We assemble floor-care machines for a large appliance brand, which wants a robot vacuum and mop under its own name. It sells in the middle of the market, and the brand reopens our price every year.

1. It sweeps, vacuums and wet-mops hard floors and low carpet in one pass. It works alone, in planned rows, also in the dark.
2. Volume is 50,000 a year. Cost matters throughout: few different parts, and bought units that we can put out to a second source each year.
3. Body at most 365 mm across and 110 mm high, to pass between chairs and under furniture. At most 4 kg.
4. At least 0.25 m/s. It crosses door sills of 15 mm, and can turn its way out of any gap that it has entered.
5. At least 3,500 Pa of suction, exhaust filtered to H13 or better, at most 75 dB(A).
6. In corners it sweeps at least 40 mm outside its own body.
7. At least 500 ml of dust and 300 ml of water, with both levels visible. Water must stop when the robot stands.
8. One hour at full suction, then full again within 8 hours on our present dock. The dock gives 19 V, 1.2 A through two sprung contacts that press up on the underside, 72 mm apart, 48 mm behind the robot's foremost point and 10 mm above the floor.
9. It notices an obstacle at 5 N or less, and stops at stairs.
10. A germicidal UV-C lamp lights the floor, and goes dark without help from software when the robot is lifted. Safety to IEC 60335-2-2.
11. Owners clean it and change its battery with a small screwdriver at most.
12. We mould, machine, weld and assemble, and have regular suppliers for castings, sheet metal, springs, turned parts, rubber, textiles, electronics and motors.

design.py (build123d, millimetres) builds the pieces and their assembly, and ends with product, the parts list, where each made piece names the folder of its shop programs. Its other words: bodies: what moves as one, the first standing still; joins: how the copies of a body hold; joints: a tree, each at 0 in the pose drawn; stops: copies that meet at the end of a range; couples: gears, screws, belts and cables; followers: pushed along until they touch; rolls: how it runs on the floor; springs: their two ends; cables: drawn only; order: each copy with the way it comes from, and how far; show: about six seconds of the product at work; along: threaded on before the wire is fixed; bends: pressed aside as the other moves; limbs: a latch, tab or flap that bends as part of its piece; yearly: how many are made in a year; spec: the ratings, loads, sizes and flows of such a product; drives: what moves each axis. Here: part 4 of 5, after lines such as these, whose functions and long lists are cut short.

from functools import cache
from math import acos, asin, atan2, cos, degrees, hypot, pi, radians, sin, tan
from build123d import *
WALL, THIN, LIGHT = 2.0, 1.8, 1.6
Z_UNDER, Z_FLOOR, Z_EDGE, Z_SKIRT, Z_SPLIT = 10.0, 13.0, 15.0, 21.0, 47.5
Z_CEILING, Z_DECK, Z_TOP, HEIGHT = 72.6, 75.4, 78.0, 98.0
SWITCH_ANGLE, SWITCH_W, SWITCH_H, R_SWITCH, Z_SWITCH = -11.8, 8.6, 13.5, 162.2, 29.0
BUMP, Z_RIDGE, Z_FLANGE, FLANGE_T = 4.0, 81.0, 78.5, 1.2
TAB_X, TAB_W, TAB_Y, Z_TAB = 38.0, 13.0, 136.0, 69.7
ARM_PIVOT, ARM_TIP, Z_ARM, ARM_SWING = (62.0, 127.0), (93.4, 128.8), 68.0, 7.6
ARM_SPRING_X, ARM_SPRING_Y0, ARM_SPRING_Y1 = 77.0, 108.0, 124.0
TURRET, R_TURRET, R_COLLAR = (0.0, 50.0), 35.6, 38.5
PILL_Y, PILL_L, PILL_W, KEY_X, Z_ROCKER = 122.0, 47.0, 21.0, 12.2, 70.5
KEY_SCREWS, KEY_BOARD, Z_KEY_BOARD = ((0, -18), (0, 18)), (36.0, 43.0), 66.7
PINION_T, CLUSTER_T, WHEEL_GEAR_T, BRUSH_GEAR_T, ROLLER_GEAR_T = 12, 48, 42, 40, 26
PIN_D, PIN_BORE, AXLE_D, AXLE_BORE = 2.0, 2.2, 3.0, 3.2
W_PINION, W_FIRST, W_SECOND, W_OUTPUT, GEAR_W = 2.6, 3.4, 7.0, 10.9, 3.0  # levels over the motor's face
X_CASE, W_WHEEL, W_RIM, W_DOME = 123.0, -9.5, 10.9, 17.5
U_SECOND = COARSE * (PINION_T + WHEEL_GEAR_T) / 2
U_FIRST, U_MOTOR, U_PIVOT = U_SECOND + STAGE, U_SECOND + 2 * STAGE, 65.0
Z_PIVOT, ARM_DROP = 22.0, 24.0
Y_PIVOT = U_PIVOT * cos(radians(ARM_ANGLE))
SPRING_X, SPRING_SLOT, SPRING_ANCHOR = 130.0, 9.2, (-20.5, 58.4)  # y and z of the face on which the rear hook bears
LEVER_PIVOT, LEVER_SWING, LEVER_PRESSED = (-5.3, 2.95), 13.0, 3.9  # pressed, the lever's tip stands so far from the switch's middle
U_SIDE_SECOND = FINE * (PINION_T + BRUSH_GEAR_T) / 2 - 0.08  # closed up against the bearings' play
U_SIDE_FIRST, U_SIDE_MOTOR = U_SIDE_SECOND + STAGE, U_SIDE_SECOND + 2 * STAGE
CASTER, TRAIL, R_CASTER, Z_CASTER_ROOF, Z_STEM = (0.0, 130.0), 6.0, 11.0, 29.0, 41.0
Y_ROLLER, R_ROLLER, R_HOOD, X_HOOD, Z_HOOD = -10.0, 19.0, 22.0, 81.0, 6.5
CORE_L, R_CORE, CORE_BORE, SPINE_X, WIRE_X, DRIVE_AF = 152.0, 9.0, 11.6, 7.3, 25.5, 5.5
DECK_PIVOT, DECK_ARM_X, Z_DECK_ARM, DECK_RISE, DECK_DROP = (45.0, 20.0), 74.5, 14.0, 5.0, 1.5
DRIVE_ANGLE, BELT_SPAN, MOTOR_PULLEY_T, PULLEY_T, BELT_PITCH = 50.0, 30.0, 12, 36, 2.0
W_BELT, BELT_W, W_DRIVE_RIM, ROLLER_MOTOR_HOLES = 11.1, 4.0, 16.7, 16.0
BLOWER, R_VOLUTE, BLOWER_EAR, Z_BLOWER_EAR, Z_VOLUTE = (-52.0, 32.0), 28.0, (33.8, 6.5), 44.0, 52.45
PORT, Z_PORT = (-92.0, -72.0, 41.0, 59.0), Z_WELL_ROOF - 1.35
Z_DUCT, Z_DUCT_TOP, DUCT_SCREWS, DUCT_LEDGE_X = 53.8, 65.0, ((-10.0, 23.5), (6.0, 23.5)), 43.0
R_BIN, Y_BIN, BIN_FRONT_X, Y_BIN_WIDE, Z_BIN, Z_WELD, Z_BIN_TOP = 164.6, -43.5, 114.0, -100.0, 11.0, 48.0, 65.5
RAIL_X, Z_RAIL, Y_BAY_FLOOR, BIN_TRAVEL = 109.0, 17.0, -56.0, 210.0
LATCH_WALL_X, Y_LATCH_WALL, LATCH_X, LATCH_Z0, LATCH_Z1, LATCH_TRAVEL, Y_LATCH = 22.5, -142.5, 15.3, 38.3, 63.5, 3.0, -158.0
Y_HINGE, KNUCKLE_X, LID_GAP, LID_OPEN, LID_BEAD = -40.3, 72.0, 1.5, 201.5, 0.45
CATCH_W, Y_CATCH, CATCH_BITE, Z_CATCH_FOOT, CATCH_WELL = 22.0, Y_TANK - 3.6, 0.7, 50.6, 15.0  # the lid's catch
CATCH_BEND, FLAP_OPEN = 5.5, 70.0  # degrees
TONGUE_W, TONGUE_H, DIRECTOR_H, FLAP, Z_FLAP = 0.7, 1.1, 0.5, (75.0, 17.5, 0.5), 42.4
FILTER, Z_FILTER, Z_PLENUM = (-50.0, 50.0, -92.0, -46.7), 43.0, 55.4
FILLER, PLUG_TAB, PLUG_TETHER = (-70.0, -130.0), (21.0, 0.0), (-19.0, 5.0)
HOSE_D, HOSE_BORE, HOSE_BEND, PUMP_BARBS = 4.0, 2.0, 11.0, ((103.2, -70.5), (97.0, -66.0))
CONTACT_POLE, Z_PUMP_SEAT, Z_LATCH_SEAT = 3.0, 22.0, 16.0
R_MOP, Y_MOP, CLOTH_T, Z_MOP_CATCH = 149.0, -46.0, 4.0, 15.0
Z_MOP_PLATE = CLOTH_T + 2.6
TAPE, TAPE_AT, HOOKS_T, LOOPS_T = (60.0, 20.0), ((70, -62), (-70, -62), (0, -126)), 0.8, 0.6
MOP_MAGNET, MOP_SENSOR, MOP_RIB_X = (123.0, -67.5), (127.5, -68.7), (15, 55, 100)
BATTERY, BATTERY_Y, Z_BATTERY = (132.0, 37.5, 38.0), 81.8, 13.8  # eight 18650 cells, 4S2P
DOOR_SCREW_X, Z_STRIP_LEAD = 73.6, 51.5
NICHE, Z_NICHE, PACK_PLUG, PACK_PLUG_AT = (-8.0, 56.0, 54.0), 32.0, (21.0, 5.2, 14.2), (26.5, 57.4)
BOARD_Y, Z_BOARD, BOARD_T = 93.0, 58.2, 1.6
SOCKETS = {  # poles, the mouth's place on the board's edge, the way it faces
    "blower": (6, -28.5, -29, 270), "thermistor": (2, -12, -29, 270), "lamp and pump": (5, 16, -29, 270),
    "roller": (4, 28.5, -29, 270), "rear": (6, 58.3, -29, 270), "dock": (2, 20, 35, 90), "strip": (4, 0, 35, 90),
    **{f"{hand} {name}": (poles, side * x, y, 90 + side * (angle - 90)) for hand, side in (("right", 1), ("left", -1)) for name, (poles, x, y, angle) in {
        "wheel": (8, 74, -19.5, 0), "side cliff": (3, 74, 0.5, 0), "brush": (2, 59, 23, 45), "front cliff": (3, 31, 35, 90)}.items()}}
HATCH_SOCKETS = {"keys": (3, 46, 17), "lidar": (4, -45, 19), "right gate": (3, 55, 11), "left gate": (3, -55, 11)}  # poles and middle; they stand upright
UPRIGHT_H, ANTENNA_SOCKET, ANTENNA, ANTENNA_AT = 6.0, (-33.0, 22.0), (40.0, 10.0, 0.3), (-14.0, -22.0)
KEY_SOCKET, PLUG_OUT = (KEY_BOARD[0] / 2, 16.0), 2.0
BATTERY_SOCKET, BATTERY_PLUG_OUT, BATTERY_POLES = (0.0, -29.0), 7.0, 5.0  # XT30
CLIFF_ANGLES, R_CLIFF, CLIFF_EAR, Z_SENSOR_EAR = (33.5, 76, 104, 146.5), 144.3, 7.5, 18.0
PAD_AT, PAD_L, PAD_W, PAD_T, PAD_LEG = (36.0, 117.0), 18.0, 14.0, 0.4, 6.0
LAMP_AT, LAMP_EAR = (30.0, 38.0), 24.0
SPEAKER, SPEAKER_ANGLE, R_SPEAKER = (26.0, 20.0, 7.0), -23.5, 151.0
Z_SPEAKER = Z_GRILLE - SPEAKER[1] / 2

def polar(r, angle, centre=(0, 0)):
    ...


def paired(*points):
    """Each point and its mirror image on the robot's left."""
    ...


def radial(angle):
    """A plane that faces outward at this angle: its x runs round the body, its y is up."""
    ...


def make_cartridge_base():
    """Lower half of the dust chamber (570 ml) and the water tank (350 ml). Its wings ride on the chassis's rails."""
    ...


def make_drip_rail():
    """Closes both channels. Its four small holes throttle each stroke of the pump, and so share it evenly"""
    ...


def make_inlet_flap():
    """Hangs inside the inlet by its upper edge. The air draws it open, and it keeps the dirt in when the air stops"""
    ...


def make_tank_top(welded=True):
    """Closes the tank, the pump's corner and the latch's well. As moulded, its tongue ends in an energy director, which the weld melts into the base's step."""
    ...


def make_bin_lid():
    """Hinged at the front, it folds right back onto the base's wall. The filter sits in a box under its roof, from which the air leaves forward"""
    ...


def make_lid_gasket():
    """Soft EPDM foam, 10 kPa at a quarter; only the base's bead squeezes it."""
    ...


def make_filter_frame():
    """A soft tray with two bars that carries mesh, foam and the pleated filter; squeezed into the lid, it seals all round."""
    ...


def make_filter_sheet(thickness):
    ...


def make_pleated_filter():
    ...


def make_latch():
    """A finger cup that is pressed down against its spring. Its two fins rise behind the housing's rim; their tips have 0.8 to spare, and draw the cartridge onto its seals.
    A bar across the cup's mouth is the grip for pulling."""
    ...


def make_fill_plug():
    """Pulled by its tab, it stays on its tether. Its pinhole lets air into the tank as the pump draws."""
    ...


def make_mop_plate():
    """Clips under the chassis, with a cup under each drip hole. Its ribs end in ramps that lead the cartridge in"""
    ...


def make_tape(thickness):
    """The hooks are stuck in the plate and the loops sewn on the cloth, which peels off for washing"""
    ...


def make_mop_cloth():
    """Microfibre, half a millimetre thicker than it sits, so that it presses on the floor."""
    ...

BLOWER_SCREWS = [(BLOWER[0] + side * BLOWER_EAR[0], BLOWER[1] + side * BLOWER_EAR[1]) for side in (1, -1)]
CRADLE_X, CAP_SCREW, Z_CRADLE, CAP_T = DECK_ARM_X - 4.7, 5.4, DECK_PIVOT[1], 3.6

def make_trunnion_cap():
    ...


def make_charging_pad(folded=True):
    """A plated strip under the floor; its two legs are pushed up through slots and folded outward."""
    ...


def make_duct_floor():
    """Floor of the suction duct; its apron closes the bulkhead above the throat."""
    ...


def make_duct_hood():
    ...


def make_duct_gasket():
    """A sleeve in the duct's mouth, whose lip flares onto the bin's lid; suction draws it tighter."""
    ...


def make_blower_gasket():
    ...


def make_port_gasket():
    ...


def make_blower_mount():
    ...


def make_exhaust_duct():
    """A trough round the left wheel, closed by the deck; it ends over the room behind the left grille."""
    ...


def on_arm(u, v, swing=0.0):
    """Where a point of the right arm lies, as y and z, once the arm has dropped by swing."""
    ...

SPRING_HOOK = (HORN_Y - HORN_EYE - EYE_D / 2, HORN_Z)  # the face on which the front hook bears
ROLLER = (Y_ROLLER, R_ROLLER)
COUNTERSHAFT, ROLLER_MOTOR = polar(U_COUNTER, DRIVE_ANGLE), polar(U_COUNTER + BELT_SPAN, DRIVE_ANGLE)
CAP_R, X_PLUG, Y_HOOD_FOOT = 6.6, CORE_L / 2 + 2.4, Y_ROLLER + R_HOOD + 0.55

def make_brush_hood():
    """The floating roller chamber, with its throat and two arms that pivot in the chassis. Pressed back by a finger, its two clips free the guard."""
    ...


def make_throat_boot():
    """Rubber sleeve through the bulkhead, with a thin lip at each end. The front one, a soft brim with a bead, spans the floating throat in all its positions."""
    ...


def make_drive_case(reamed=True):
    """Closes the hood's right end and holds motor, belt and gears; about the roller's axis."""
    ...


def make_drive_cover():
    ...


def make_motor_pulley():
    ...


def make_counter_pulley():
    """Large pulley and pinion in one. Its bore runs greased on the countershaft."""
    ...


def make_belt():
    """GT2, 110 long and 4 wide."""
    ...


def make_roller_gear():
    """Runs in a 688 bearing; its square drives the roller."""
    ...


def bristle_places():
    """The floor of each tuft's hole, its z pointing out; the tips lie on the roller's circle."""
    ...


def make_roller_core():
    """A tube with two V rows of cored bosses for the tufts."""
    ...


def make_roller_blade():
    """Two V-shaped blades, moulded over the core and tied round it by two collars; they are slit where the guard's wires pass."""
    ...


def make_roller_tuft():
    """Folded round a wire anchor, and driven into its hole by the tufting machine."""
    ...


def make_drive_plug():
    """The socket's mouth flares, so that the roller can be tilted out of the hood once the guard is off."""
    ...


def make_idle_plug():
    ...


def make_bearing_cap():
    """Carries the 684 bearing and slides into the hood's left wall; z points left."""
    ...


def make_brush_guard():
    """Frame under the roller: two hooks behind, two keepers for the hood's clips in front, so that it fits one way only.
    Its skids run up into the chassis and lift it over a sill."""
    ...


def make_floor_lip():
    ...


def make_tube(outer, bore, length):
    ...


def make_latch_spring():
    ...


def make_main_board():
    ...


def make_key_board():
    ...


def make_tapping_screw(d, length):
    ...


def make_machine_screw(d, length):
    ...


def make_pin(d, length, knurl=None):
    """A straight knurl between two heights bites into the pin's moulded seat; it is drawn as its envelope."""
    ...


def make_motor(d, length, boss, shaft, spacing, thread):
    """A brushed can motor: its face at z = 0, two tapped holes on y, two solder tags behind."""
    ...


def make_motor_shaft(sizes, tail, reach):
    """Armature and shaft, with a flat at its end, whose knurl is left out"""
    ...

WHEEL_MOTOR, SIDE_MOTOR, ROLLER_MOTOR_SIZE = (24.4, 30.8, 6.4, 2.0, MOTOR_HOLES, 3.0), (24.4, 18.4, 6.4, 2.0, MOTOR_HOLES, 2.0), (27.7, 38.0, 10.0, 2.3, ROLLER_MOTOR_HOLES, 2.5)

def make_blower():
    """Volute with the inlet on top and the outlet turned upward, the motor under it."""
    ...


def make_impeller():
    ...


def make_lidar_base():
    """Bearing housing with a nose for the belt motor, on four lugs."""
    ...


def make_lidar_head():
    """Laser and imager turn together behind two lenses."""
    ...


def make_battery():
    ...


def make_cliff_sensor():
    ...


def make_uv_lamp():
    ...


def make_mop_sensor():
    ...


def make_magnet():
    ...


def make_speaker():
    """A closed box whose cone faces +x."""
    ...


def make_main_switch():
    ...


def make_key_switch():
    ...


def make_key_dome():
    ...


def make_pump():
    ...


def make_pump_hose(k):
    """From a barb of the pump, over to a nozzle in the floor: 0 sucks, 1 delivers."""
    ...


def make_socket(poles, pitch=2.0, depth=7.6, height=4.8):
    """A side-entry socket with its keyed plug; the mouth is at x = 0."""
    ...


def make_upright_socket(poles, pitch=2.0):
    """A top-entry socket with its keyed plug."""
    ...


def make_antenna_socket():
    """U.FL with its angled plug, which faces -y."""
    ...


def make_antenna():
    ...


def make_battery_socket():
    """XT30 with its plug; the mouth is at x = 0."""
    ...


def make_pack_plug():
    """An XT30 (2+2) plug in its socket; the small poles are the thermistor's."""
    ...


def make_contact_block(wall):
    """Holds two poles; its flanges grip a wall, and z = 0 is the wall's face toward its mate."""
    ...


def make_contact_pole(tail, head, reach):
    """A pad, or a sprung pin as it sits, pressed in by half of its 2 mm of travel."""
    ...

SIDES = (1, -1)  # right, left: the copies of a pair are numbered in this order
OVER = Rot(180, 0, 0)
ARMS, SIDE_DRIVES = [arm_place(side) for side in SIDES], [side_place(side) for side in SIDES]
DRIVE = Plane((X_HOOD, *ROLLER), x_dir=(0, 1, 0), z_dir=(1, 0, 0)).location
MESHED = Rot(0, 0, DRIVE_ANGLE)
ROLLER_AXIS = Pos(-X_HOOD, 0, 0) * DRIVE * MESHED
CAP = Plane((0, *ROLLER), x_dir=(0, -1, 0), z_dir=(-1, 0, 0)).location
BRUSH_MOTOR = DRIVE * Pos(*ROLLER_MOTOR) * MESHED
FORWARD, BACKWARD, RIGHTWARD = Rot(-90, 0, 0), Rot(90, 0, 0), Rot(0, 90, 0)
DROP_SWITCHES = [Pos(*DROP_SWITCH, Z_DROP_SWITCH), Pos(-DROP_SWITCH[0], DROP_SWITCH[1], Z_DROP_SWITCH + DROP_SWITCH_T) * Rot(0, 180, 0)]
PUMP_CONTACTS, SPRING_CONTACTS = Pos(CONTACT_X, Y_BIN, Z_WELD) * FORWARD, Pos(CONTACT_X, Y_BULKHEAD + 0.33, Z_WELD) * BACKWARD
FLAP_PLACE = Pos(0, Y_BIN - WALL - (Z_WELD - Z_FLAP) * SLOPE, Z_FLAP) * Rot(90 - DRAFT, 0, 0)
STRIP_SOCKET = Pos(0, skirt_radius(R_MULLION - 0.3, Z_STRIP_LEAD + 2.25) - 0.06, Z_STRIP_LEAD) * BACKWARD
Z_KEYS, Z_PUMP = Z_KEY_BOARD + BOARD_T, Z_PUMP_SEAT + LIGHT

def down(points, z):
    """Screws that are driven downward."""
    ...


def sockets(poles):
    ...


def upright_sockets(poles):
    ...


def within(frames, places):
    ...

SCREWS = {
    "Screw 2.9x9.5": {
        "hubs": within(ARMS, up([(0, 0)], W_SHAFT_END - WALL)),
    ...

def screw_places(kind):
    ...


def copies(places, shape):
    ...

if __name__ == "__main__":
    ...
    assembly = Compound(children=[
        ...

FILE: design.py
        Location() * make_brush_hood(),  # Brush hood-1
        *copies(down(paired((CRADLE_X, DECK_PIVOT[0])), Z_CRADLE), make_trunnion_cap()),  # Trunnion cap
        DRIVE * make_drive_case(),  # Drive case-1

        DRIVE * make_drive_cover(),  # Drive cover-1
        BRUSH_MOTOR * make_motor(*ROLLER_MOTOR_SIZE),  # Roller motor-1
        BRUSH_MOTOR * make_motor_shaft(ROLLER_MOTOR_SIZE, 37.5, 15.5),  # Roller motor shaft-1
        BRUSH_MOTOR * make_motor_pulley(),  # Motor pulley-1
        DRIVE * Pos(*COUNTERSHAFT) * MESHED * make_counter_pulley(),  # Counter pulley-1
        DRIVE * Pos(*COUNTERSHAFT, 0.2) * make_pin(AXLE_D, 18, (0.5, 5.5)),  # Countershaft-1
        DRIVE * make_belt(),  # Belt-1
        DRIVE * MESHED * make_roller_gear(),  # Roller gear-1
        DRIVE * Pos(Z=1) * make_tube(16, 10.7, 5),  # Drive bearing outer-1
        DRIVE * Pos(Z=1) * make_tube(10.6, 8, 5),  # Drive bearing inner-1
        ROLLER_AXIS * make_roller_core(),  # Roller core-1
        ROLLER_AXIS * make_roller_blade(),  # Roller blade-1
        *copies(within([ROLLER_AXIS], bristle_places()), make_roller_tuft()),  # Roller tuft
        ROLLER_AXIS * Pos(Z=CORE_L / 2) * make_drive_plug(),  # Drive plug-1
        ROLLER_AXIS * OVER * Pos(Z=CORE_L / 2) * make_idle_plug(),  # Idle plug-1
        CAP * make_bearing_cap(),  # Bearing cap-1
        CAP * Pos(Z=X_PLUG + 1.2) * make_tube(9, 5.7, 4),  # Idle bearing outer-1
        CAP * Pos(Z=X_PLUG + 1.2) * make_tube(5.6, 4, 4),  # Idle bearing inner-1
        Location() * make_brush_guard(),  # Brush guard-1
        Pos(0, Y_ROLLER - 16, 2.5) * BACKWARD * make_floor_lip(),  # Floor lip-1
        *copies([Pos(side * WIRE_X, Y_ROLLER - 22, Z_HOOD - 0.5) * FORWARD for side in SIDES], make_pin(1, 44)),  # Guard wire
        Location() * make_throat_boot(),  # Throat boot-1
        Location() * make_blower(),  # Blower-1
        Pos(*BLOWER) * make_impeller(),  # Impeller-1
        *copies(down(BLOWER_SCREWS, Z_BLOWER_EAR - 2), make_blower_mount()),  # Blower mount
        Pos(*BLOWER, Z_VOLUTE) * make_blower_gasket(),  # Blower gasket-1
        Pos((PORT[0] + PORT[1]) / 2, (PORT[2] + PORT[3]) / 2, Z_PORT) * make_port_gasket(),  # Port gasket-1
        Location() * make_duct_floor(),  # Duct floor-1
        Location() * make_duct_hood(),  # Duct hood-1
        Location() * make_duct_gasket(),  # Duct gasket-1
        Location() * make_exhaust_duct(),  # Exhaust duct-1
        Location() * make_cartridge_base(),  # Cartridge base-1
        Location() * make_drip_rail(),  # Drip rail-1
        FLAP_PLACE * make_inlet_flap(),  # Inlet flap-1
        Location() * make_tank_top(),  # Tank top-1
        Location() * make_bin_lid(),  # Bin lid-1
        Pos(Z=Z_WELD) * make_lid_gasket(),  # Lid gasket-1
        *copies([Pos(side * (KNUCKLE_X - 6), Y_HINGE, Z_WELD) * Rot(0, side * 90, 0) for side in SIDES], make_pin(PIN_D, 12, (0.4, 5.5))),  # Hinge pin
        Location() * make_filter_frame(),  # Filter frame-1
        Pos(Z=Z_FILTER + 1.3) * make_filter_sheet(0.3),  # Filter mesh-1
        Pos(Z=Z_FILTER + 1.6) * make_filter_sheet(2),  # Filter foam-1
        Pos(Z=Z_FILTER + 3.6) * make_pleated_filter(),  # Pleated filter-1
        Location() * make_latch(),  # Latch-1
        Pos(0, Y_LATCH, Z_LATCH_SEAT) * make_latch_spring(),  # Latch spring-1
        Pos(*FILLER, Z_BIN_TOP - THIN) * make_fill_plug(),  # Fill plug-1
        Location() * make_pump(),  # Pump-1
        Location() * make_pump_hose(0),  # Suction hose-1
        Location() * make_pump_hose(1),  # Drip hose-1
        PUMP_CONTACTS * make_contact_block(2.05),  # Pump contacts-1
        *copies(within([PUMP_CONTACTS], down(paired((CONTACT_POLE, 0)), 0)), make_contact_pole(3.05, 3.6, 0.7)),  # Contact pad
        SPRING_CONTACTS * make_contact_block(1.75),  # Spring contacts-1
        *copies(within([SPRING_CONTACTS], down(paired((CONTACT_POLE, 0)), 0)), make_contact_pole(4.5, 1.8, 1.95)),  # Spring pin
        Location() * make_mop_plate(),  # Mop plate-1
        Location() * make_mop_cloth(),  # Mop cloth-1
        *copies(down(TAPE_AT, CLOTH_T + LOOPS_T), make_tape(HOOKS_T)),  # Hook tape
        *copies(down(TAPE_AT, CLOTH_T), make_tape(LOOPS_T)),  # Loop tape
        Pos(*MOP_MAGNET, Z_MOP_PLATE) * make_magnet(),  # Mop magnet-1
        Pos(*MOP_SENSOR, Z_FLOOR) * make_mop_sensor(),  # Mop sensor-1
        Pos(0, BATTERY_Y, Z_BATTERY) * make_battery(),  # Battery-1
        Pos(*PACK_PLUG_AT, Z_FLOOR) * make_pack_plug(),  # Pack plug-1
        Pos(0, BOARD_Y, Z_BOARD) * make_main_board(),  # Main board-1
        *copies(sockets(2), make_socket(2)),  # Socket PH2
        *copies(sockets(3), make_socket(3)),  # Socket PH3
        *copies(sockets(4), make_socket(4)),  # Socket PH4
        *copies(sockets(5), make_socket(5)),  # Socket PH5
        *copies(sockets(6), make_socket(6)),  # Socket PH6
        *copies(sockets(8), make_socket(8)),  # Socket PH8
        *copies(upright_sockets(3), make_upright_socket(3)),  # Upright socket PH3
        *copies([*upright_sockets(4), STRIP_SOCKET], make_upright_socket(4)),  # Upright socket PH4
        Pos(ANTENNA_SOCKET[0], BOARD_Y + ANTENNA_SOCKET[1], Z_BOARD + BOARD_T) * make_antenna_socket(),  # Antenna socket-1
        Pos(*ANTENNA_AT, Z_DUCT_TOP) * make_antenna(),  # Antenna-1
        Location((BATTERY_SOCKET[0], BOARD_Y + BATTERY_SOCKET[1], Z_BOARD + BOARD_T), 270) * make_battery_socket(),  # Battery socket-1
        Pos(0, PILL_Y, Z_KEY_BOARD) * make_key_board(),  # Key board-1
        Pos(KEY_SOCKET[0], PILL_Y + KEY_SOCKET[1], Z_KEYS) * make_socket(3, 1.25, 4.05, 3.4),  # Key socket-1
        *copies(down(paired((KEY_X, PILL_Y)), Z_KEYS), make_key_switch()),  # Key switch
        *copies(down(paired((KEY_X, PILL_Y)), Z_KEYS), make_key_dome()),  # Key dome
        Pos(*TURRET) * make_lidar_base(),  # Lidar base-1
        Pos(*TURRET) * make_lidar_head(),  # Lidar head-1
        *copies([Location(polar(R_CLIFF, a), a) for a in CLIFF_ANGLES], make_cliff_sensor()),  # Cliff sensor
        Pos(*LAMP_AT) * make_uv_lamp(),  # UV lamp-1
        Location((*polar(R_SPEAKER, SPEAKER_ANGLE), Z_SPEAKER), SPEAKER_ANGLE) * make_speaker(),  # Speaker-1
        radial(SWITCH_ANGLE).offset(R_SWITCH).location * Pos(0, Z_SWITCH - 0.05) * make_main_switch(),  # Main switch-1
        *copies(down(paired(PAD_AT), Z_UNDER - PAD_T), make_charging_pad()),  # Charging pad
        *copies(down(BLOWER_SCREWS, Z_BLOWER_EAR + WALL), make_tube(9, 3.2, 0.8)),  # Wide washer
        *copies([at * Pos(Z=-0.5) for at in SCREWS["Screw 2.2x6.5"]["bumper arms"]], make_tube(7, 3.2, 0.5)),  # Small washer
        *copies(screw_places("Screw 2.9x9.5"), make_tapping_screw(2.9, 9.5)),  # Screw 2.9x9.5
        *copies(screw_places("Screw 2x12"), make_tapping_screw(2, 12)),  # Screw 2x12
        *copies(screw_places("Screw 2.2x9.5"), make_tapping_screw(2.2, 9.5)),  # Screw 2.2x9.5
        *copies(screw_places("Screw 2.2x6.5"), make_tapping_screw(2.2, 6.5)),  # Screw 2.2x6.5
        *copies(screw_places("Screw M3x5"), make_machine_screw(3, 5)),  # Screw M3x5
        *copies(screw_places("Screw M2.5x5"), make_machine_screw(2.5, 5)),  # Screw M2.5x5
        *copies(screw_places("Screw M2x5"), make_machine_screw(2, 5)),  # Screw M2x5
    ])


# ---------------------------------------------------------------- the product
WHITE, BLACK, SMOKED, GREY, NATURAL = "white plastic", "#1c1c1e plastic", "#3b3b3d plastic", "dark grey plastic", "#e8e4d8 plastic"
POM, RUBBER = "acetal (POM)", "black rubber"
MADE = {
    "Chassis": ("PC-ABS", "#2a2a2c plastic"), "Upper housing": ("PC-ABS", WHITE), "Top disc": ("PC-ABS", WHITE), "Dust window": ("PC", "clear"), "Turret guard": ("PC-ABS", WHITE),
    "Key pill": ("PC", BLACK), "Grille": ("ABS", "#2a2a2c plastic"), "Battery door": ("ABS", "#2a2a2c plastic"),
    "Bumper": ("PC-ABS", WHITE), "Bumper window": ("PC", SMOKED), "Bumper strip": ("PC-ABS", SMOKED), "Bumper arm": (POM, NATURAL),
    "Bumper spring": ("stainless steel 304", "stainless steel"), "Latch spring": ("stainless steel 304", "stainless steel"), "Wheel spring": ("stainless steel 304", "stainless steel"),
    "Right wheel case": (POM, BLACK), "Left wheel case": (POM, BLACK), "Right wheel housing": ("ABS", GREY), "Left wheel housing": ("ABS", GREY),
    "Wheel cover": (POM, BLACK), "Wheel gear": (POM, NATURAL), "Wheel hub": ("ABS", GREY), "Tyre": ("rubber NR", RUBBER),
    "Second gear": ("PA6", NATURAL), "First gear": (POM, NATURAL), "Motor pinion": ("PA6", NATURAL),
    "Side case": ("ABS", BLACK), "Side cover": (POM, BLACK), "Brush gear": ("PA6", NATURAL), "Side brush": ("TPE", BLACK),
    "Caster fork": (POM, BLACK), "Caster roller": ("PA6", NATURAL),
    "Brush hood": ("ABS", GREY), "Trunnion cap": (POM, NATURAL), "Drive case": (POM, BLACK), "Drive cover": ("ABS", BLACK), "Motor pulley": (POM, NATURAL), "Counter pulley": ("PA6", NATURAL),
    "Roller gear": (POM, NATURAL), "Roller core": ("ABS", BLACK), "Roller blade": ("TPE", "grey rubber"), "Drive plug": ("ABS", GREY), "Idle plug": ("ABS", GREY),
    "Bearing cap": (POM, GREY), "Brush guard": ("ABS", GREY), "Floor lip": ("rubber NR", RUBBER), "Throat boot": ("rubber EPDM", RUBBER),
    "Blower mount": ("rubber NR", RUBBER), "Blower gasket": ("foam", "black foam"), "Port gasket": ("foam", "black foam"), "Duct gasket": ("rubber EPDM", RUBBER),
    "Duct floor": ("ABS", GREY), "Duct hood": ("ABS", GREY), "Exhaust duct": ("ABS", GREY),
    "Cartridge base": ("PC", SMOKED), "Tank top": ("PC", SMOKED), "Drip rail": ("PC", SMOKED), "Inlet flap": ("rubber EPDM", RUBBER),
    "Bin lid": ("PC", "clear"), "Lid gasket": ("foam", "black foam"),
    "Filter frame": ("TPE", GREY), "Filter foam": ("foam", "black foam"), "Latch": (POM, "black plastic"), "Fill plug": ("silicone", "grey rubber"),
    "Mop plate": ("ABS", GREY), "Mop cloth": ("fabric", "grey fabric"),
    "Main board": ("FR4", "green plastic"), "Key board": ("FR4", "green plastic"), "Charging pad": ("phosphor bronze", "nickel")}


def unit(name, finish, material, grams, **more):
    return {"bought": name, "finish": finish, "material": material, "grams": grams, **more}


def motor(piece, name, sizes, grams, rotor_grams):
    """A motor is two pieces: its can, with two tapped holes, and its rotor."""
    *_, spacing, d = sizes
    threads = [{"male": False, "d": d, "pitch": {2.0: 0.4, 2.5: 0.45, 3.0: 0.5}[d], "from": [0, side * spacing / 2, 0], "to": [0, side * spacing / 2, -3.5]} for side in SIDES]
    return {piece: unit(name, "zinc steel", "steel", grams, threads=threads), piece + " shaft": unit(name, "steel", "steel", rotor_grams)}


BLOWER_NAME = "brushless motor 14.4 V 40 W, 33000 rpm, with centrifugal blower 4000 Pa, driver, PWM input and tacho"
LIDAR_NAME = "triangulation lidar 5 V 1.5 W, 360 deg at 6 rev/s, with belt motor"
BOUGHT = {
    **motor("Wheel motor", "DC motor 370, 12 V 5 W, 4600 rpm, knurled shaft with a flat", WHEEL_MOTOR, 36, 16),
    **motor("Side motor", "DC motor 310, 12 V 1.5 W, 8500 rpm, knurled shaft with a flat", SIDE_MOTOR, 16, 7),
    **motor("Roller motor", "DC motor 385, 14.4 V 12 W, 8500 rpm, knurled shaft with a flat", ROLLER_MOTOR_SIZE, 56, 26),
    "Blower": unit(BLOWER_NAME, BLACK, "PBT-GF30", 150), "Impeller": unit(BLOWER_NAME, NATURAL, "PBT-GF30", 30),
    "Lidar base": unit(LIDAR_NAME, BLACK, "ABS", 120), "Lidar head": unit(LIDAR_NAME, "black plastic", "ABS", 60),
    "Battery": unit("Li-ion battery pack 4S2P 14.4 V 5200 mAh with protection board and thermistor", "blue plastic", "PVC", 410),
    "Pack plug": unit("Amass connector XT30 (2+2), plug and socket, 15 A", "yellow plastic", "PA6", 3),
    "Pump": unit("solenoid diaphragm pump 5 V 1 W with check valve", NATURAL, "PP", 22),
    "Pump contacts": unit("2-pole contact pad block 2 A", BLACK, "PA6", 0.5), "Contact pad": unit("2-pole contact pad block 2 A", "gold", "brass", 0.06),
    "Spring contacts": unit("2-pole spring contact block 2 A", BLACK, "PA6", 0.5), "Spring pin": unit("2-pole spring contact block 2 A", "gold", "brass", 0.1),
    "Suction hose": unit("silicone hose 2 x 4, 65 long", "clear", "silicone", 0.7, tube=HOSE_D), "Drip hose": unit("silicone hose 2 x 4, 66 long", "clear", "silicone", 0.7, tube=HOSE_D),
    **{f"Socket PH{n}": unit(f"JST PH socket S{n}B-PH-K with plug, 2 A a pin", WHITE, "PA6", 0.12 * n) for n in (2, 3, 4, 5, 6, 8)},
    **{f"Upright socket PH{n}": unit(f"JST PH socket B{n}B-PH with plug, 2 A a pin", WHITE, "PA6", 0.12 * n) for n in (3, 4)},
    "Antenna socket": unit("U.FL socket with plug", "gold", "brass", 0.1), "Antenna": unit("self-adhesive film antenna 2.4 GHz, 40 x 10, with U.FL coax", BLACK, "PET", 0.5),
    "Battery socket": unit("Amass socket XT30PW-M with plug, 15 A", "yellow plastic", "PA6", 2.2), "Key socket": unit("Molex PicoBlade socket 53261-0371 with plug, 1 A", NATURAL, "PA6", 0.1),
    "Encoder board": unit("Hall sensor board 3.3 V, 2 channels, 23 across", "green plastic", "FR4", 2),
    "Encoder magnet": unit("encoder magnet 12 x 2, 6 poles: a bonded ferrite ring moulded on an acetal hub", "dark grey plastic", POM, 1),
    "Drop switch": unit("lever microswitch D2F-L 30 V 2 A", BLACK, "PBT", 1), "Switch lever": unit("lever microswitch D2F-L 30 V 2 A", "stainless steel", "stainless steel", 0.1),
    "Key switch": unit("tact switch 5.2 x 5.2 with rubber dome", "steel", "PA6", 0.1), "Key dome": unit("tact switch 5.2 x 5.2 with rubber dome", RUBBER, "silicone", 0.02),
    "Main switch": unit("rocker switch KCD11 3 A", BLACK, "PA6", 3), "Light gate": unit("slotted light gate 3.3 V", BLACK, "PC", 1),
    "Cliff sensor": unit("infrared cliff sensor 3.3 V", BLACK, "PC", 3), "Sensor strip": unit("infrared wall and dock sensor strip 3.3 V", BLACK, "PET", 4),
    "UV lamp": unit("UV-C LED module 12 to 18 V 1 W with driver and quartz window", "aluminium", "aluminium", 14), "Speaker": unit("box speaker 26 x 20 x 7, 8 ohm 1 W", BLACK, "ABS", 6),
    "Mop sensor": unit("potted Hall switch 3.3 V, 3 mT", BLACK, "PBT", 0.3), "Mop magnet": {"bought": "MAGNET 6x3"},
    "Hook tape": unit("hook and loop tape 60 x 20", BLACK, "PA6", 0.4), "Loop tape": unit("hook and loop tape 60 x 20", "grey fabric", "fabric", 0.3),
    "Pleated filter": unit("HEPA 14 filter cassette 97 x 42 x 9", WHITE, "PP", 9), "Filter mesh": unit("PET filter mesh 97 x 42", WHITE, "PET", 1),
    "Bristle tuft": unit("nylon bristle tuft 2.8 x 56, fused at its root", BLACK, "PA6", 0.5), "Roller tuft": unit("nylon bristle tuft 2.5 x 11.5 with wire anchor", BLACK, "PA6", 0.05),
    "Belt": unit("timing belt 110-2GT-4", RUBBER, "rubber", 0.6), "Axle bush": unit("sintered bronze bush 8 x 11 x 5", "bronze", "sintered bronze", 1.6),
    "Tab sleeve": unit("nylon shoulder washer 3 x 6 x 9", NATURAL, "PA6", 0.1), "Guard wire": unit("stainless wire pin 1 x 44", "stainless steel", "stainless steel", 0.3),
    "Wide washer": unit("wide washer ISO 7093 M3", "zinc steel", "steel", 0.3), "Small washer": {"bought": "ISO7089 M3"}, "Caster ring": {"bought": "ORING 5x1.5"},
    **{piece: {"bought": name} for piece, name in {
        "Drive bearing outer": "BEARING 688", "Drive bearing inner": "BEARING 688", "Idle bearing outer": "BEARING 684", "Idle bearing inner": "BEARING 684"}.items()},
    **{piece: unit(f"knurled pin {d} x {length}, hardened and ground stainless steel", "stainless steel", "stainless steel", round(0.0062 * d * d * length, 1)) for piece, (d, length) in {
        "Pin 2x14": (2, 14), "Pin 2x16": (2, 16), "Pin 2x20": (2, 20), "Hinge pin": (2, 12), "Pivot pin": (3, 12), "Countershaft": (3, 18), "Caster axle": (3, 36)}.items()},
    **{kind: {"bought": ("ISO7045 " if "M" in kind else "TAPPING ") + kind.split()[1]} for kind in SCREWS}}
PIECES = {**{name: {"folder": name.lower().replace(" ", "_"), "material": material, "finish": finish} for name, (material, finish) in MADE.items()}, **BOUGHT}
PIECES["Charging pad"]["set"] = PIECES["Tank top"]["set"] = True


def screws(use):
    """Names of the screws of one use."""
    for kind, uses in SCREWS.items():
        first = 1
        for name, places in uses.items():
            if name == use:
                return [f"{kind}-{first + k}" for k in range(len(places))]
            first += len(places)


def numbered(piece, *numbers):
    return [f"{piece}-{n}" for n in numbers]


def single(*pieces):
    return [f"{piece}-1" for piece in pieces]


def put(names, way=None, travel=40, **more):
    names = [names] if isinstance(names, str) else names
    return {"put": names, **({"from": list(way), "travel": travel} if way else {}), **more}


def hinge(name, on, moves, at, axis, **more):
    return {"name": name, "type": "hinge", "on": on, "moves": moves, "at": list(at), "axis": list(axis), **more}


def mesh(follows, drive, teeth, between):
    return {"follows": follows, "drive": drive, "ratio": -teeth / PINION_T, "between": between}


X, Y, Z, ABOVE, BELOW = (1, 0, 0), (0, 1, 0), (0, 0, 1), (0, 0, 1), (0, 0, -1)
LEFT, REAR = (-1, 0, 0), (0, -1, 0)
bodies, joins, joints, stops, couples, drives, followers, springs, bends, groups = {"body": ["Chassis-1"]}, [], [], [], [], [], [], [], [], {}

for n, (side, hand) in enumerate(zip(SIDES, ("right", "left")), 1):
    case, housing, out, inward = f"{hand.title()} wheel case-1", f"{hand.title()} wheel housing-1", (side, 0, 0), (-side, 0, 0)
    arm, wheel, first, second, rotor = (f"{hand} {name}" for name in ("arm", "wheel", "first gear", "second gear", "wheel rotor"))
    bushes, pivots = numbered("Axle bush", 2 * n - 1, 2 * n), numbered("Pivot pin", 2 * n - 1, 2 * n)
    hub_screw = screws("hubs")[n - 1]

    # suspension arm and wheel: 4 x 4 x 3.5 = 56 to 1
    bodies[arm] = [case, *bushes, *screws(f"{hand} cover"), *screws(f"{hand} motor"),
                   *[f"{piece}-{n}" for piece in ("Wheel cover", "Wheel motor", "Encoder board", "Pin 2x14", "Pin 2x20")], *pivots]
    bodies[wheel] = [f"Wheel gear-{n}", f"Wheel hub-{n}", f"Tyre-{n}", hub_screw]
    bodies[second], bodies[first] = [f"Second gear-{n}"], [f"First gear-{n}"]
    bodies[rotor] = [f"Wheel motor shaft-{n}", f"Motor pinion-{n}", f"Encoder magnet-{n}"]
    joins += [[piece, case, "press"] for piece in (bushes[0], f"Pin 2x14-{n}", f"Pin 2x20-{n}", *pivots)]
    joins += [[bushes[1], f"Wheel cover-{n}", "press"], [f"Tyre-{n}", f"Wheel hub-{n}", "press"], [f"Encoder board-{n}", f"Wheel motor-{n}", "solder"],
              [f"Motor pinion-{n}", f"Wheel motor shaft-{n}", "press"], [f"Encoder magnet-{n}", f"Wheel motor shaft-{n}", "press"]]
    joints += [hinge(arm, "body", arm, (side * X_CASE, Y_PIVOT, Z_PIVOT), X, range=[0, ARM_DROP], lifted=True)]
    joints += [hinge(name, arm, name, (side * X_CASE, *on_arm(u, 0)), LEFT) for name, u in ((wheel, 0), (second, U_SECOND), (first, U_FIRST), (rotor, U_MOTOR))]
    stops += [{"joint": arm, "at": at, "between": [case, housing]} for at in (0, ARM_DROP)]
    couples += [mesh(second, wheel, WHEEL_GEAR_T, [f"Second gear-{n}", f"Wheel gear-{n}"]), mesh(first, second, CLUSTER_T, [f"First gear-{n}", f"Second gear-{n}"]),
                mesh(rotor, first, CLUSTER_T, [f"Motor pinion-{n}", f"First gear-{n}"])]
    drives += [{"joint": wheel, "by": [f"Wheel motor-{n}", f"Wheel motor shaft-{n}"], "rated": 0.15, "peak": 0.6, "speed": 492}]
    springs += [{"copy": f"Wheel spring-{n}", "from": ["body", [side * SPRING_X, *SPRING_ANCHOR]], "to": [arm, [side * SPRING_X, *SPRING_HOOK]]}]
    sensing = f"{hand} drop lever"  # it stands free on floors and sills; the horn's peg presses it, and opens the contact, just before full drop
    bodies[sensing] = [f"Switch lever-{n}"]
    joints += [hinge(sensing, "body", sensing, (DROP_SWITCHES[n - 1] * Pos(*LEVER_PIVOT, 2.9)).position, (0, 0, -side), range=[0, LEVER_SWING])]
    followers += [{"joint": sensing, "between": [f"Switch lever-{n}", case], "toward": -1}]
    groups[arm] = [
        put(case), put([bushes[0], f"Pin 2x14-{n}", f"Pin 2x20-{n}", pivots[1]], out), put(pivots[0], inward),
        put([f"Wheel motor-{n}", f"Wheel motor shaft-{n}"], inward), put(screws(f"{hand} motor"), out), put(f"Encoder board-{n}", inward), put(f"Encoder magnet-{n}", inward),
        put(f"Motor pinion-{n}", out), put(f"First gear-{n}", out), put(f"Second gear-{n}", out), put(f"Wheel gear-{n}", out, 50),
        {"group": f"{hand} gear cover", "steps": [put(f"Wheel cover-{n}"), put(bushes[1], inward)]}, put(f"@{hand} gear cover", out), put(screws(f"{hand} cover"), out),
        {"group": wheel, "steps": [put(f"Wheel hub-{n}"), put(f"Tyre-{n}", inward)]}, put(f"@{wheel}", inward, 60), put(hub_screw, inward)]
    groups[f"{hand} housing"] = [put(housing), put([f"Drop switch-{n}", f"Switch lever-{n}"], BELOW), put(screws(f"{hand} switch"), BELOW)]

    # side brush: 4 x 4 x 3.33 = 53 to 1
    brush, first, second, rotor = (f"{hand} {name}" for name in ("brush", "brush first gear", "brush second gear", "brush rotor"))
    gears, pins, tufts = numbered("First gear", 2 * n + 1, 2 * n + 2), numbered("Pin 2x16", 2 * n - 1, 2 * n), numbered("Bristle tuft", 3 * n - 2, 3 * n - 1, 3 * n)
    bodies[brush] = [f"Brush gear-{n}", f"Side brush-{n}", *tufts, screws("brushes")[n - 1]]
    bodies[first], bodies[second], bodies[rotor] = gears[:1], gears[1:], [f"Side motor shaft-{n}", f"Motor pinion-{n + 2}"]
    joins += [[pin, f"Side case-{n}", "press"] for pin in pins]
    joins += [[f"Side brush-{n}", tuft, "overmould"] for tuft in tufts]
    joins += [[f"Motor pinion-{n + 2}", f"Side motor shaft-{n}", "press"]]
    joints += [hinge(name, "body", name, (SIDE_DRIVES[n - 1] * Pos(u, 0, W_OUTPUT)).position, (0, 0, side))
               for name, u in ((brush, 0), (second, U_SIDE_SECOND), (first, U_SIDE_FIRST), (rotor, U_SIDE_MOTOR))]
    couples += [mesh(second, brush, BRUSH_GEAR_T, [gears[1], f"Brush gear-{n}"]), mesh(first, second, CLUSTER_T, gears), mesh(rotor, first, CLUSTER_T, [f"Motor pinion-{n + 2}", gears[0]])]
    drives += [{"joint": brush, "by": [f"Side motor-{n}", f"Side motor shaft-{n}"], "rated": 0.03, "peak": 0.12, "speed": 960}]
    groups[f"{hand} side drive"] = [
        put(f"Side case-{n}"), put(pins, BELOW), put([f"Side motor-{n}", f"Side motor shaft-{n}"], ABOVE), put(screws(f"{hand} side motor"), BELOW),
        *[put(piece, BELOW) for piece in (f"Motor pinion-{n + 2}", *gears, f"Brush gear-{n}", f"Side cover-{n}")]]
    groups[brush] = [put(tufts), put(f"Side brush-{n}", ABOVE)]  # moulded over the tufts

    # bumper arm
    lever = f"{hand} bumper arm"
    bodies[lever] = [f"Bumper arm-{n}"]
    joints += [hinge(lever, "body", lever, (side * ARM_PIVOT[0], ARM_PIVOT[1], Z_ARM), (0, 0, side), range=[-ARM_SWING, 0])]
    followers += [{"joint": lever, "between": [f"Bumper arm-{n}", "Bumper-1"], "toward": 1}]
    springs += [{"copy": f"Bumper spring-{n}", "from": ["body", [side * ARM_SPRING_X, ARM_SPRING_Y0, Z_ARM]], "to": [lever, [side * ARM_SPRING_X, ARM_SPRING_Y1, Z_ARM]]}]
    bends += [[f"Key dome-{n}", "Key pill-1"]]
    joins += [[f"Key switch-{n}", "Key board-1", "solder"], [f"Charging pad-{n}", "Chassis-1", "stake"], [f"Guard wire-{n}", "Brush guard-1", "glue"],
              [f"Hinge pin-{n}", "Cartridge base-1", "press"]]

BRISTLES = numbered("Roller tuft", *range(1, len(bristle_places()) + 1))
SOCKET_COPIES = [*single("Battery socket", "Antenna socket", "Upright socket PH4"), *numbered("Upright socket PH3", 1, 2, 3),
                 *[f"Socket PH{n}-{k + 1}" for n in (2, 3, 4, 5, 6, 8) for k in range(len(sockets(n)))]]
bodies.update({
    "deck": [*single("Brush hood", "Drive case", "Drive cover", "Roller motor", "Countershaft", "Belt", "Drive bearing outer", "Bearing cap", "Idle bearing outer", "Brush guard", "Floor lip"),
             *numbered("Guard wire", 1, 2), *screws("drive case"), *screws("drive cover"), *screws("roller motor")],
    "roller": [*single("Roller gear", "Drive bearing inner", "Roller core", "Roller blade", "Drive plug", "Idle plug", "Idle bearing inner"), *BRISTLES],
    "counter pulley": single("Counter pulley"), "roller rotor": single("Roller motor shaft", "Motor pulley"),
    "caster": single("Caster fork", "Caster axle", "Caster ring"), "caster roller": single("Caster roller"),
    "lidar": single("Lidar head"), "fan": single("Impeller"), "keys": single("Key pill"),
    "bumper": [*single("Bumper", "Bumper window", "Bumper strip", "Sensor strip"), "Upright socket PH4-2"],
    "cartridge": [*single("Cartridge base", "Drip rail", "Inlet flap", "Tank top", "Fill plug", "Pump", "Suction hose", "Drip hose", "Pump contacts", "Latch spring"), *numbered("Hinge pin", 1, 2),
                  *numbered("Contact pad", 1, 2), *screws("pump")],
    "latch": single("Latch"), "lid": single("Bin lid", "Lid gasket", "Filter frame", "Filter mesh", "Filter foam", "Pleated filter")})
joins += [[f"{a}-1", f"{b}-1", how] for a, b, how in (
    ("Top disc", "Upper housing", "snap"), ("Dust window", "Top disc", "glue"), ("Bumper window", "Bumper", "weld"), ("Bumper strip", "Bumper", "weld"), ("Sensor strip", "Bumper", "glue"),
    ("Caster axle", "Caster fork", "press"), ("Countershaft", "Drive case", "press"), ("Motor pulley", "Roller motor shaft", "press"),
    ("Drive bearing outer", "Drive case", "press"), ("Drive bearing inner", "Roller gear", "press"), ("Idle bearing outer", "Bearing cap", "press"), ("Idle bearing inner", "Idle plug", "press"),
    ("Drive plug", "Roller core", "glue"), ("Idle plug", "Roller core", "glue"), ("Brush guard", "Brush hood", "snap"), ("Floor lip", "Brush guard", "glue"),
    ("Duct hood", "Duct floor", "weld"), ("Duct gasket", "Duct hood", "glue"), ("Blower gasket", "Blower", "glue"), ("Port gasket", "Blower", "glue"), ("Throat boot", "Chassis", "glue"),
    ("Roller blade", "Roller core", "overmould"),
    ("Tank top", "Cartridge base", "weld"), ("Lid gasket", "Bin lid", "glue"), ("Filter frame", "Bin lid", "press"), ("Fill plug", "Tank top", "press"),
    ("Drip rail", "Cartridge base", "glue"), ("Inlet flap", "Cartridge base", "glue"), ("Suction hose", "Cartridge base", "press"),
    ("Mop plate", "Chassis", "snap"), ("Mop magnet", "Mop plate", "glue"), ("Mop sensor", "Chassis", "glue"),
    ("Spring contacts", "Chassis", "glue"), ("Speaker", "Chassis", "glue"), ("Antenna", "Duct hood", "glue"),
    ("Suction hose", "Pump", "press"), ("Drip hose", "Pump", "press"), ("Drip hose", "Cartridge base", "press"), ("Key socket", "Key board", "solder"),
    ("Pack plug", "Battery door", "rests"))]  # the plug also hangs on its wires
joins += [pair for n in (1, 2, 3) for pair in ([f"Hook tape-{n}", "Mop plate-1", "glue"], [f"Loop tape-{n}", "Mop cloth-1", "sew"])]
joins += [[tuft, "Roller core-1", "press"] for tuft in BRISTLES] + [[socket, "Main board-1", "solder"] for socket in SOCKET_COPIES]
joins += [["Upright socket PH4-2", "Sensor strip-1", "solder"]]
joints += [
    hinge("deck", "body", "deck", (0, *DECK_PIVOT), LEFT, range=[-DECK_DROP, DECK_RISE], holds_by="load", lifted=True),  # it rides on roller and lip, and drops to its stop when lifted
    hinge("roller", "deck", "roller", (0, *ROLLER), X),
    hinge("counter pulley", "deck", "counter pulley", (DRIVE * Pos(*COUNTERSHAFT, W_BELT)).position, X),
    hinge("roller rotor", "deck", "roller rotor", BRUSH_MOTOR.position, X),
    hinge("caster", "body", "caster", (*CASTER, Z_CASTER_ROOF), Z),
    hinge("caster roller", "caster", "caster roller", (0, CASTER[1] - TRAIL, R_CASTER), LEFT),
    hinge("lidar", "body", "lidar", (*TURRET, Z_TOP), Z),
    hinge("fan", "body", "fan", (*BLOWER, Z_BLOWER_EAR), Z),
    hinge("keys", "body", "keys", (0, PILL_Y, Z_ROCKER), Y, range=[-2, 2], holds_by=["Key dome-1", "Key pill-1"]),
    # hit at one side, the bumper also turns a little about the other tab, and trips one gate only
    {"name": "bumper", "type": "slide", "on": "body", "moves": "bumper", "at": [0, TAB_Y, Z_TAB], "axis": REAR, "range": [0, BUMP]},
    {"name": "cartridge", "type": "slide", "on": "body", "moves": "cartridge", "at": [0, Y_BIN_WIDE, Z_RAIL], "axis": REAR, "range": [0, BIN_TRAVEL], "comes_out": True, "after": {"latch": LATCH_TRAVEL}},
    {"name": "latch", "type": "slide", "on": "cartridge", "moves": "latch", "at": [0, Y_LATCH, LATCH_Z0], "axis": BELOW, "range": [0, LATCH_TRAVEL]},
    hinge("lid", "cartridge", "lid", (0, Y_HINGE, Z_WELD), LEFT, range=[0, LID_OPEN], holds_by="hand",
          after={"latch": LATCH_TRAVEL, "cartridge": BIN_TRAVEL, "lid catch": CATCH_BEND})]
limbs = [
    {"name": "lid catch", "of": "Bin lid-1", "box": [[-CATCH_W, Y_CATCH - 2, Z_CATCH_FOOT + LIGHT], [CATCH_W, Y_CATCH + 2, Z_BIN_TOP]],
     "at": [0, Y_CATCH + 0.8, Z_CATCH_FOOT + LIGHT], "axis": LEFT, "range": [0, CATCH_BEND]},
    {"name": "flap", "of": "Inlet flap-1", "box": [[-FLAP[0], -FLAP[1] - 1, -1], [FLAP[0], -3, 2]], "at": list((FLAP_PLACE * Pos(0, -3, FLAP[2] / 2)).position), "axis": LEFT, "range": [0, FLAP_OPEN]}]
stops += [{"joint": joint, "at": at, "between": single(*pair)} for joint, at, *pair in (
    ("deck", -DECK_DROP, "Brush hood", "Chassis"), ("deck", DECK_RISE, "Brush hood", "Duct floor"), ("bumper", 0, "Bumper", "Tab sleeve"), ("bumper", BUMP, "Bumper", "Tab sleeve"),
    ("lid", LID_OPEN, "Bin lid", "Cartridge base"), ("latch", 0, "Latch", "Tank top"), ("latch", LATCH_TRAVEL, "Latch", "Cartridge base"))]
couples += [mesh("counter pulley", "roller", ROLLER_GEAR_T, single("Counter pulley", "Roller gear")),
            {"follows": "roller rotor", "drive": "counter pulley", "between": single("Motor pulley", "Counter pulley"), "belt": "Belt-1"}]

drives += [{"joint": "roller", "by": single("Roller motor", "Roller motor shaft"), "rated": 0.05, "peak": 0.25, "speed": 7800},
           {"joint": "lidar", "by": single("Lidar base", "Lidar head"), "rated": 0.003, "peak": 0.01, "speed": 2160},
           {"joint": "fan", "by": single("Blower", "Impeller"), "rated": 0.009, "peak": 0.018, "speed": 198000}]  # 33000 rpm: 76 m/s at the impeller's rim
springs += [{"copy": "Latch spring-1", "from": ["cartridge", [0, Y_LATCH, Z_LATCH_SEAT]], "to": ["latch", [0, Y_LATCH, LATCH_Z0]]}]
bends += [single("Throat boot", "Brush hood"), single("Throat boot", "Cartridge base"), single("Duct gasket", "Bin lid")]

groups["caster"] = [put("Caster fork-1"), put("Caster roller-1", BELOW), put("Caster axle-1", X, 50), put("Caster ring-1", ABOVE)]
groups["roller"] = [
    put("Roller core-1"), put("Roller blade-1", in_place="poured"),  # moulded over the core
    put(BRISTLES[:len(BRISTLES) // 2], (0, *polar(1, DRIVE_ANGLE + 90))), put(BRISTLES[len(BRISTLES) // 2:], (0, *polar(1, DRIVE_ANGLE - 90))),
    put("Drive plug-1", X), put("Idle plug-1", LEFT), put(single("Idle bearing outer", "Idle bearing inner"), LEFT), put("Bearing cap-1", LEFT)]
groups["roller drive"] = [
    put("Drive case-1"), put(single("Drive bearing outer", "Drive bearing inner"), X), put("Countershaft-1", X), put(single("Roller motor", "Roller motor shaft"), LEFT),
    put(screws("roller motor"), X), put("Roller gear-1", X), put("Motor pulley-1", X), put("Counter pulley-1", X),
    put("Belt-1", in_place="wound"),  # a closed belt, slipped on together with the large pulley
    put("Drive cover-1", X), put(screws("drive cover"), X)]
groups["guard"] = [put("Brush guard-1"), put("Floor lip-1", BELOW), put(numbered("Guard wire", 1, 2), ABOVE)]
groups["disc"] = [put("Top disc-1"), put("Dust window-1", ABOVE)]
groups["duct"] = [put("Duct floor-1"), put("Duct hood-1", ABOVE), put("Duct gasket-1", REAR), put("Antenna-1", ABOVE)]
groups["key board"] = [put("Key board-1"), put(single("Key switch", "Key dome"), ABOVE), put(["Key switch-2", "Key dome-2"], ABOVE), put("Key socket-1", ABOVE)]
groups["main board"] = [put("Main board-1"), put(SOCKET_COPIES, ABOVE)]
groups["bumper"] = [put("Bumper-1"), put("Bumper window-1", Y, 140), {"group": "strip", "steps": [put("Sensor strip-1"), put("Upright socket PH4-2", REAR, 140)]},
                    put("@strip", REAR, 180), put("Bumper strip-1", BELOW)]
groups["filter"] = [put("Filter frame-1"), *[put(piece, ABOVE) for piece in single("Filter mesh", "Filter foam", "Pleated filter")]]
groups["mop"] = [put("Mop plate-1"), put("Mop magnet-1", ABOVE), *[put([f"Hook tape-{n}", f"Loop tape-{n}"], BELOW) for n in (1, 2, 3)], put("Mop cloth-1", BELOW)]


def aside(name, way, travel=90, **more):
    """A group that is built on the bench, and the step that brings it in."""
    return [{"group": name, "steps": groups[name]}, put("@" + name, way, travel, **more)]


groups["deck"] = [put("Brush hood-1"), *aside("roller", BELOW), *aside("roller drive", X), put(screws("drive case"), X)]
groups["lid"] = [put("Bin lid-1"), *aside("filter", BELOW), put("Lid gasket-1", BELOW)]
groups["cartridge"] = [
    put("Cartridge base-1"), put("Drip rail-1", BELOW), put("Inlet flap-1", REAR), put("Pump-1", ABOVE), put(screws("pump"), ABOVE), put("Suction hose-1", ABOVE), put("Drip hose-1", ABOVE),
    put(["Pump contacts-1", *numbered("Contact pad", 1, 2)], ABOVE), put("Latch spring-1", ABOVE), put("Latch-1", ABOVE),
    put("Tank top-1", ABOVE), put("Fill plug-1", ABOVE), *aside("lid", ABOVE), put("Hinge pin-1", X, 60), put("Hinge pin-2", LEFT, 60)]
groups["top"] = [
    put("Upper housing-1"), put(single("Lidar base", "Lidar head"), BELOW, 90), put(screws("lidar"), BELOW), put("Key pill-1", BELOW), *aside("key board", BELOW), put(screws("keys"), BELOW),
    put(numbered("Light gate", 1, 2), BELOW), put(screws("gates"), BELOW),
    *[put(f"Bumper arm-{n}", BELOW, turn={"at": [side * ARM_PIVOT[0], ARM_PIVOT[1], Z_ARM], "axis": [0, 0, side], "angle": 3}) for n, side in enumerate(SIDES, 1)],
    put(numbered("Bumper spring", 1, 2), BELOW),
    put(numbered("Small washer", 1, 2), BELOW), put(screws("bumper arms"), BELOW)]
order = [
    put("Chassis-1"), put(numbered("Charging pad", 1, 2), BELOW), *aside("caster", BELOW),
    put([*numbered("Cliff sensor", 1, 2, 3, 4), "UV lamp-1", "Mop sensor-1"], ABOVE, 70), put(screws("sensors"), ABOVE, 70),
    *aside("right side drive", ABOVE), *aside("left side drive", ABOVE), put(screws("side drives"), ABOVE, 70),
    *aside("deck", ABOVE), put(numbered("Trunnion cap", 1, 2), ABOVE, 70), put(screws("cradles"), ABOVE, 70), put("Throat boot-1", ABOVE, 70),
    *aside("right arm", ABOVE), *aside("left arm", ABOVE), *aside("right housing", ABOVE), *aside("left housing", ABOVE), put(screws("wells"), ABOVE, 70),
    put(numbered("Wheel spring", 1, 2), ABOVE),
    put(numbered("Blower mount", 1, 2), ABOVE), put(single("Blower", "Impeller"), ABOVE, 70), put(numbered("Wide washer", 1, 2), ABOVE),
    put(screws("blower"), ABOVE), put(single("Blower gasket", "Port gasket"), ABOVE),
    *aside("duct", ABOVE), put(screws("duct"), ABOVE), put(single("Exhaust duct", "Speaker"), ABOVE), put(screws("exhaust"), ABOVE),
    put(["Spring contacts-1", *numbered("Spring pin", 1, 2)], ABOVE),
    *aside("main board", ABOVE), put(screws("board"), ABOVE), put([*numbered("Grille", 1, 2), "Main switch-1"], ABOVE, 70),
    *aside("cartridge", REAR, 150), *aside("top", ABOVE), put(screws("housing"), BELOW, 80),  # keys, gates and lidar are then plugged in through the hatches
    *aside("bumper", Y, 180), put(numbered("Tab sleeve", 1, 2), ABOVE), put(screws("tabs"), ABOVE),  # the strip's lead hangs out of its notch, and is plugged in first
    put("Turret guard-1", ABOVE), put(screws("turret"), ABOVE), *aside("disc", ABOVE, 40),
    put(single("Battery", "Pack plug"), BELOW, 70), put("Battery door-1", BELOW), put(screws("door"), BELOW), *aside("guard", BELOW),
    *aside("right brush", BELOW), *aside("left brush", BELOW), put(screws("brushes"), BELOW), *aside("mop", BELOW)]


def lead(d, colour, *corners, start="body", end="body"):
    """A cable along straight runs with round bends; its first and last point may ride on other bodies."""
    points = [Vector(corner) for corner in corners]
    runs = [b - a for a, b in zip(points, points[1:])]
    through = [(start, points[0], runs[0])]
    for k, (corner, before, after) in enumerate(zip(points[1:], runs, runs[1:])):
        room = min(before.length * (0.49 if k else 0.95), after.length * (0.49 if k < len(runs) - 2 else 0.95))
        trim = min(room, 6 * d * tan(radians(before.get_angle(after) / 2)))
        through += [("body", corner - before.normalized() * trim, before), ("body", corner + after.normalized() * trim, after)]
    through += [(end, points[-1], runs[-1])]
    if start == end:
        through = [(start, at, way) for _, at, way in through]
    return {"d": d, "finish": colour + " rubber", "through": [[body, [round(v, 2) for v in at], [round(v, 3) for v in way.normalized()]] for body, at, way in through]}


def plug(name, straight, across=0.0):
    """The face of a plug on the main board, and the end of the straight run in front of it."""
    _, x, y, angle = SOCKETS[name]
    mouth = polar(across, angle + 90, (x, BOARD_Y + y))
    return [(*polar(PLUG_OUT + run, angle, mouth), Z_PLUG) for run in (0, straight)]


def upright_plug(name):
    """The top of a plug under a hatch, and the bend over it."""
    _, x, y = HATCH_SOCKETS[name]
    return [(x, BOARD_Y + y, z) for z in (Z_BOARD + BOARD_T + UPRIGHT_H + PLUG_OUT, Z_HATCH_LEAD)]


def rear_run(across):
    """From a pole of the "rear" plug, round the right wheel and outside its spring."""
    y, x = 45.5 + 0.75 * across, 140.2 + 0.75 * across
    return [*plug("rear", BOARD_Y + SOCKETS["rear"][2] - PLUG_OUT - y, across), (x, y, Z_PLUG), (x, -31 if across < -2 else -46, Z_PLUG)]


def on_side(side, *points):
    return [(side * x, y, z) for x, y, z in points]


Z_PLUG, Z_HATCH_LEAD, Z_CLIFF_TOP, Z_PAD_TOP = Z_BOARD + BOARD_T + 2.4, Z_DECK - 1.8, Z_FLOOR + 12, Z_FLOOR + PAD_T
SIDE_CLIFF, FRONT_CLIFF = polar(R_CLIFF, CLIFF_ANGLES[0]), polar(R_CLIFF, CLIFF_ANGLES[1])
PAD_TAG, Y_KEY_LEAD, Z_KEY_LEAD = (PAD_AT[0] - PAD_L / 2 - 1.2, PAD_AT[1]), PILL_Y + KEY_SOCKET[1], Z_KEYS + 1.6
COAX, Z_COAX, Z_THERMISTOR = (ANTENNA_SOCKET[0], BOARD_Y + ANTENNA_SOCKET[1] - 3), Z_BOARD + BOARD_T + 1.7, Z_FLOOR + PACK_PLUG[2] - 2

# Rails
#   DOCK  19 V 1.2 A from the pads, through a 2 A fuse and a diode
#   BAT   14.4 V (12 to 16.8), 4.5 A at full suction: the pack, through XT30 plugs and an 8 A fuse. A BQ24610 charges it from DOCK with no help from the
#         controller: 0.2 A when flat, then 1 A to 16.76 V, only between 0 and 45 C, and for 7.7 h at most
#   VM    14.4 V, 10 A for a moment if all motors stall: BAT through a P-MOSFET that the main switch turns on, so that the switch cuts every drive
#   +5V   1.2 A: TPS5430 from VM, for lidar, pump and speaker; off in standby
#   +3V3  0.9 A: AP63203 from VM or DOCK, for controller and gyro
#   AWAKE 0.8 A: +3V3 through a P-MOSFET, for the mapping and Wi-Fi computer, encoders and sensors; off in standby
# Loads and inputs, each with its socket and cable; pulsing holds the 12 V motors to their voltage
#   wheel motors, 1.2 A stalled       a DRV8871 bridge each            "wheel" 1-2, six-core lead to the encoder board
#   wheel encoders                    controller timers                "wheel" 3-6, the same lead
#   drop switches, shut on the floor  inputs; open, they cut the lamp  "wheel" 7-8
#   side brush motors, 0.4 A stalled  low-side MOSFET, shunt and PTC   "brush"
#   roller motor, 3.3 A stalled       low-side MOSFET and shunt        "roller", two pins a pole, slack for the deck
#   blower, 2.8 A                     its own driver; PWM and tacho    "blower", two pins a pole
#   lidar, 0.3 A                      computer's serial port, and PWM  "lidar", under the left hatch
#   pump, 0.2 A                       low-side MOSFET                  "lamp and pump", to the spring contacts; its coil also tells that the cartridge is in
#   UV lamp, 0.08 A                   low-side MOSFET                  "lamp and pump"
#   main switch, mop sensor, speaker  gate of VM, input, PAM8302       "rear" 1-2, 2-4, 5-6
#   cliff sensors                     analogue inputs                  "side cliff", "front cliff"
#   bumper gates, keys                inputs                           "gate", "keys", under the hatches
#   wall and dock sensors             two inputs                       "strip", to a socket on the strip, with slack to plug it in
#   charging pads, pack's thermistor  charger                          "dock", "thermistor"
#   antenna                           computer                         U.FL coax
# The twisted or flat cores to blower, lidar, wheels, keys, thermistor and sensors are drawn as one cable each
cables = [
    lead(2.4, "black", *plug("blower", 9), (-27, 50, 31), (*polar(15, 35, BLOWER), 31)),
    lead(1.4, "black", *upright_plug("lidar"), (-34, 98, Z_HATCH_LEAD), (-52, 88, 69), (-50, 54, 69), (*polar(30, 175, TURRET), 69)),
    lead(1.4, "red", *plug("dock", 5, -1), (24, 133, 40), (*PAD_TAG, 26), (*PAD_TAG, Z_PAD_TOP)),
    lead(1.4, "black", *plug("dock", 5, 1), (19, 135, 49), (-26, 122, 48), (-PAD_TAG[0], PAD_TAG[1], 34), (-PAD_TAG[0], PAD_TAG[1], Z_PAD_TOP)),
    lead(1.2, "white", *upright_plug("keys"), (36, 97, Z_HATCH_LEAD), (26, 106, Z_KEY_LEAD), (26, Y_KEY_LEAD, Z_KEY_LEAD), (KEY_SOCKET[0] + PLUG_OUT, Y_KEY_LEAD, Z_KEY_LEAD)),
    lead(1.2, "black", *plug("strip", 5), (-25, 136, 60), (-25, 145, 55), (0, 144, Z_STRIP_LEAD), (STRIP_SOCKET * Pos(Z=UPRIGHT_H + PLUG_OUT)).position, end="bumper"),
    lead(1.4, "grey", *rear_run(0), (*MOP_SENSOR, 50), (*MOP_SENSOR, Z_FLOOR + 3)),
    lead(1.4, "white", *plug("thermistor", 6), (-12, 56, 49), (6, PACK_PLUG_AT[1], 47), (6, PACK_PLUG_AT[1], Z_THERMISTOR), (PACK_PLUG_AT[0] - PACK_PLUG[0] / 2, PACK_PLUG_AT[1], Z_THERMISTOR)),
    lead(1.4, "white", (PACK_PLUG_AT[0] + PACK_PLUG[0] / 2, PACK_PLUG_AT[1], Z_THERMISTOR), (42, PACK_PLUG_AT[1], Z_THERMISTOR), (47, BATTERY_Y - BATTERY[1] / 2, 30)),
    lead(1.1, "grey", (*COAX, Z_COAX), (COAX[0], COAX[1] - 2, Z_COAX), (-34, 103, 65), (-46, 66, 66.5), (-38, 30, 66.5),
         (ANTENNA_AT[0], -4, Z_DUCT_TOP + 1), (ANTENNA_AT[0], ANTENNA_AT[1] + 4.5, Z_DUCT_TOP + 1))]
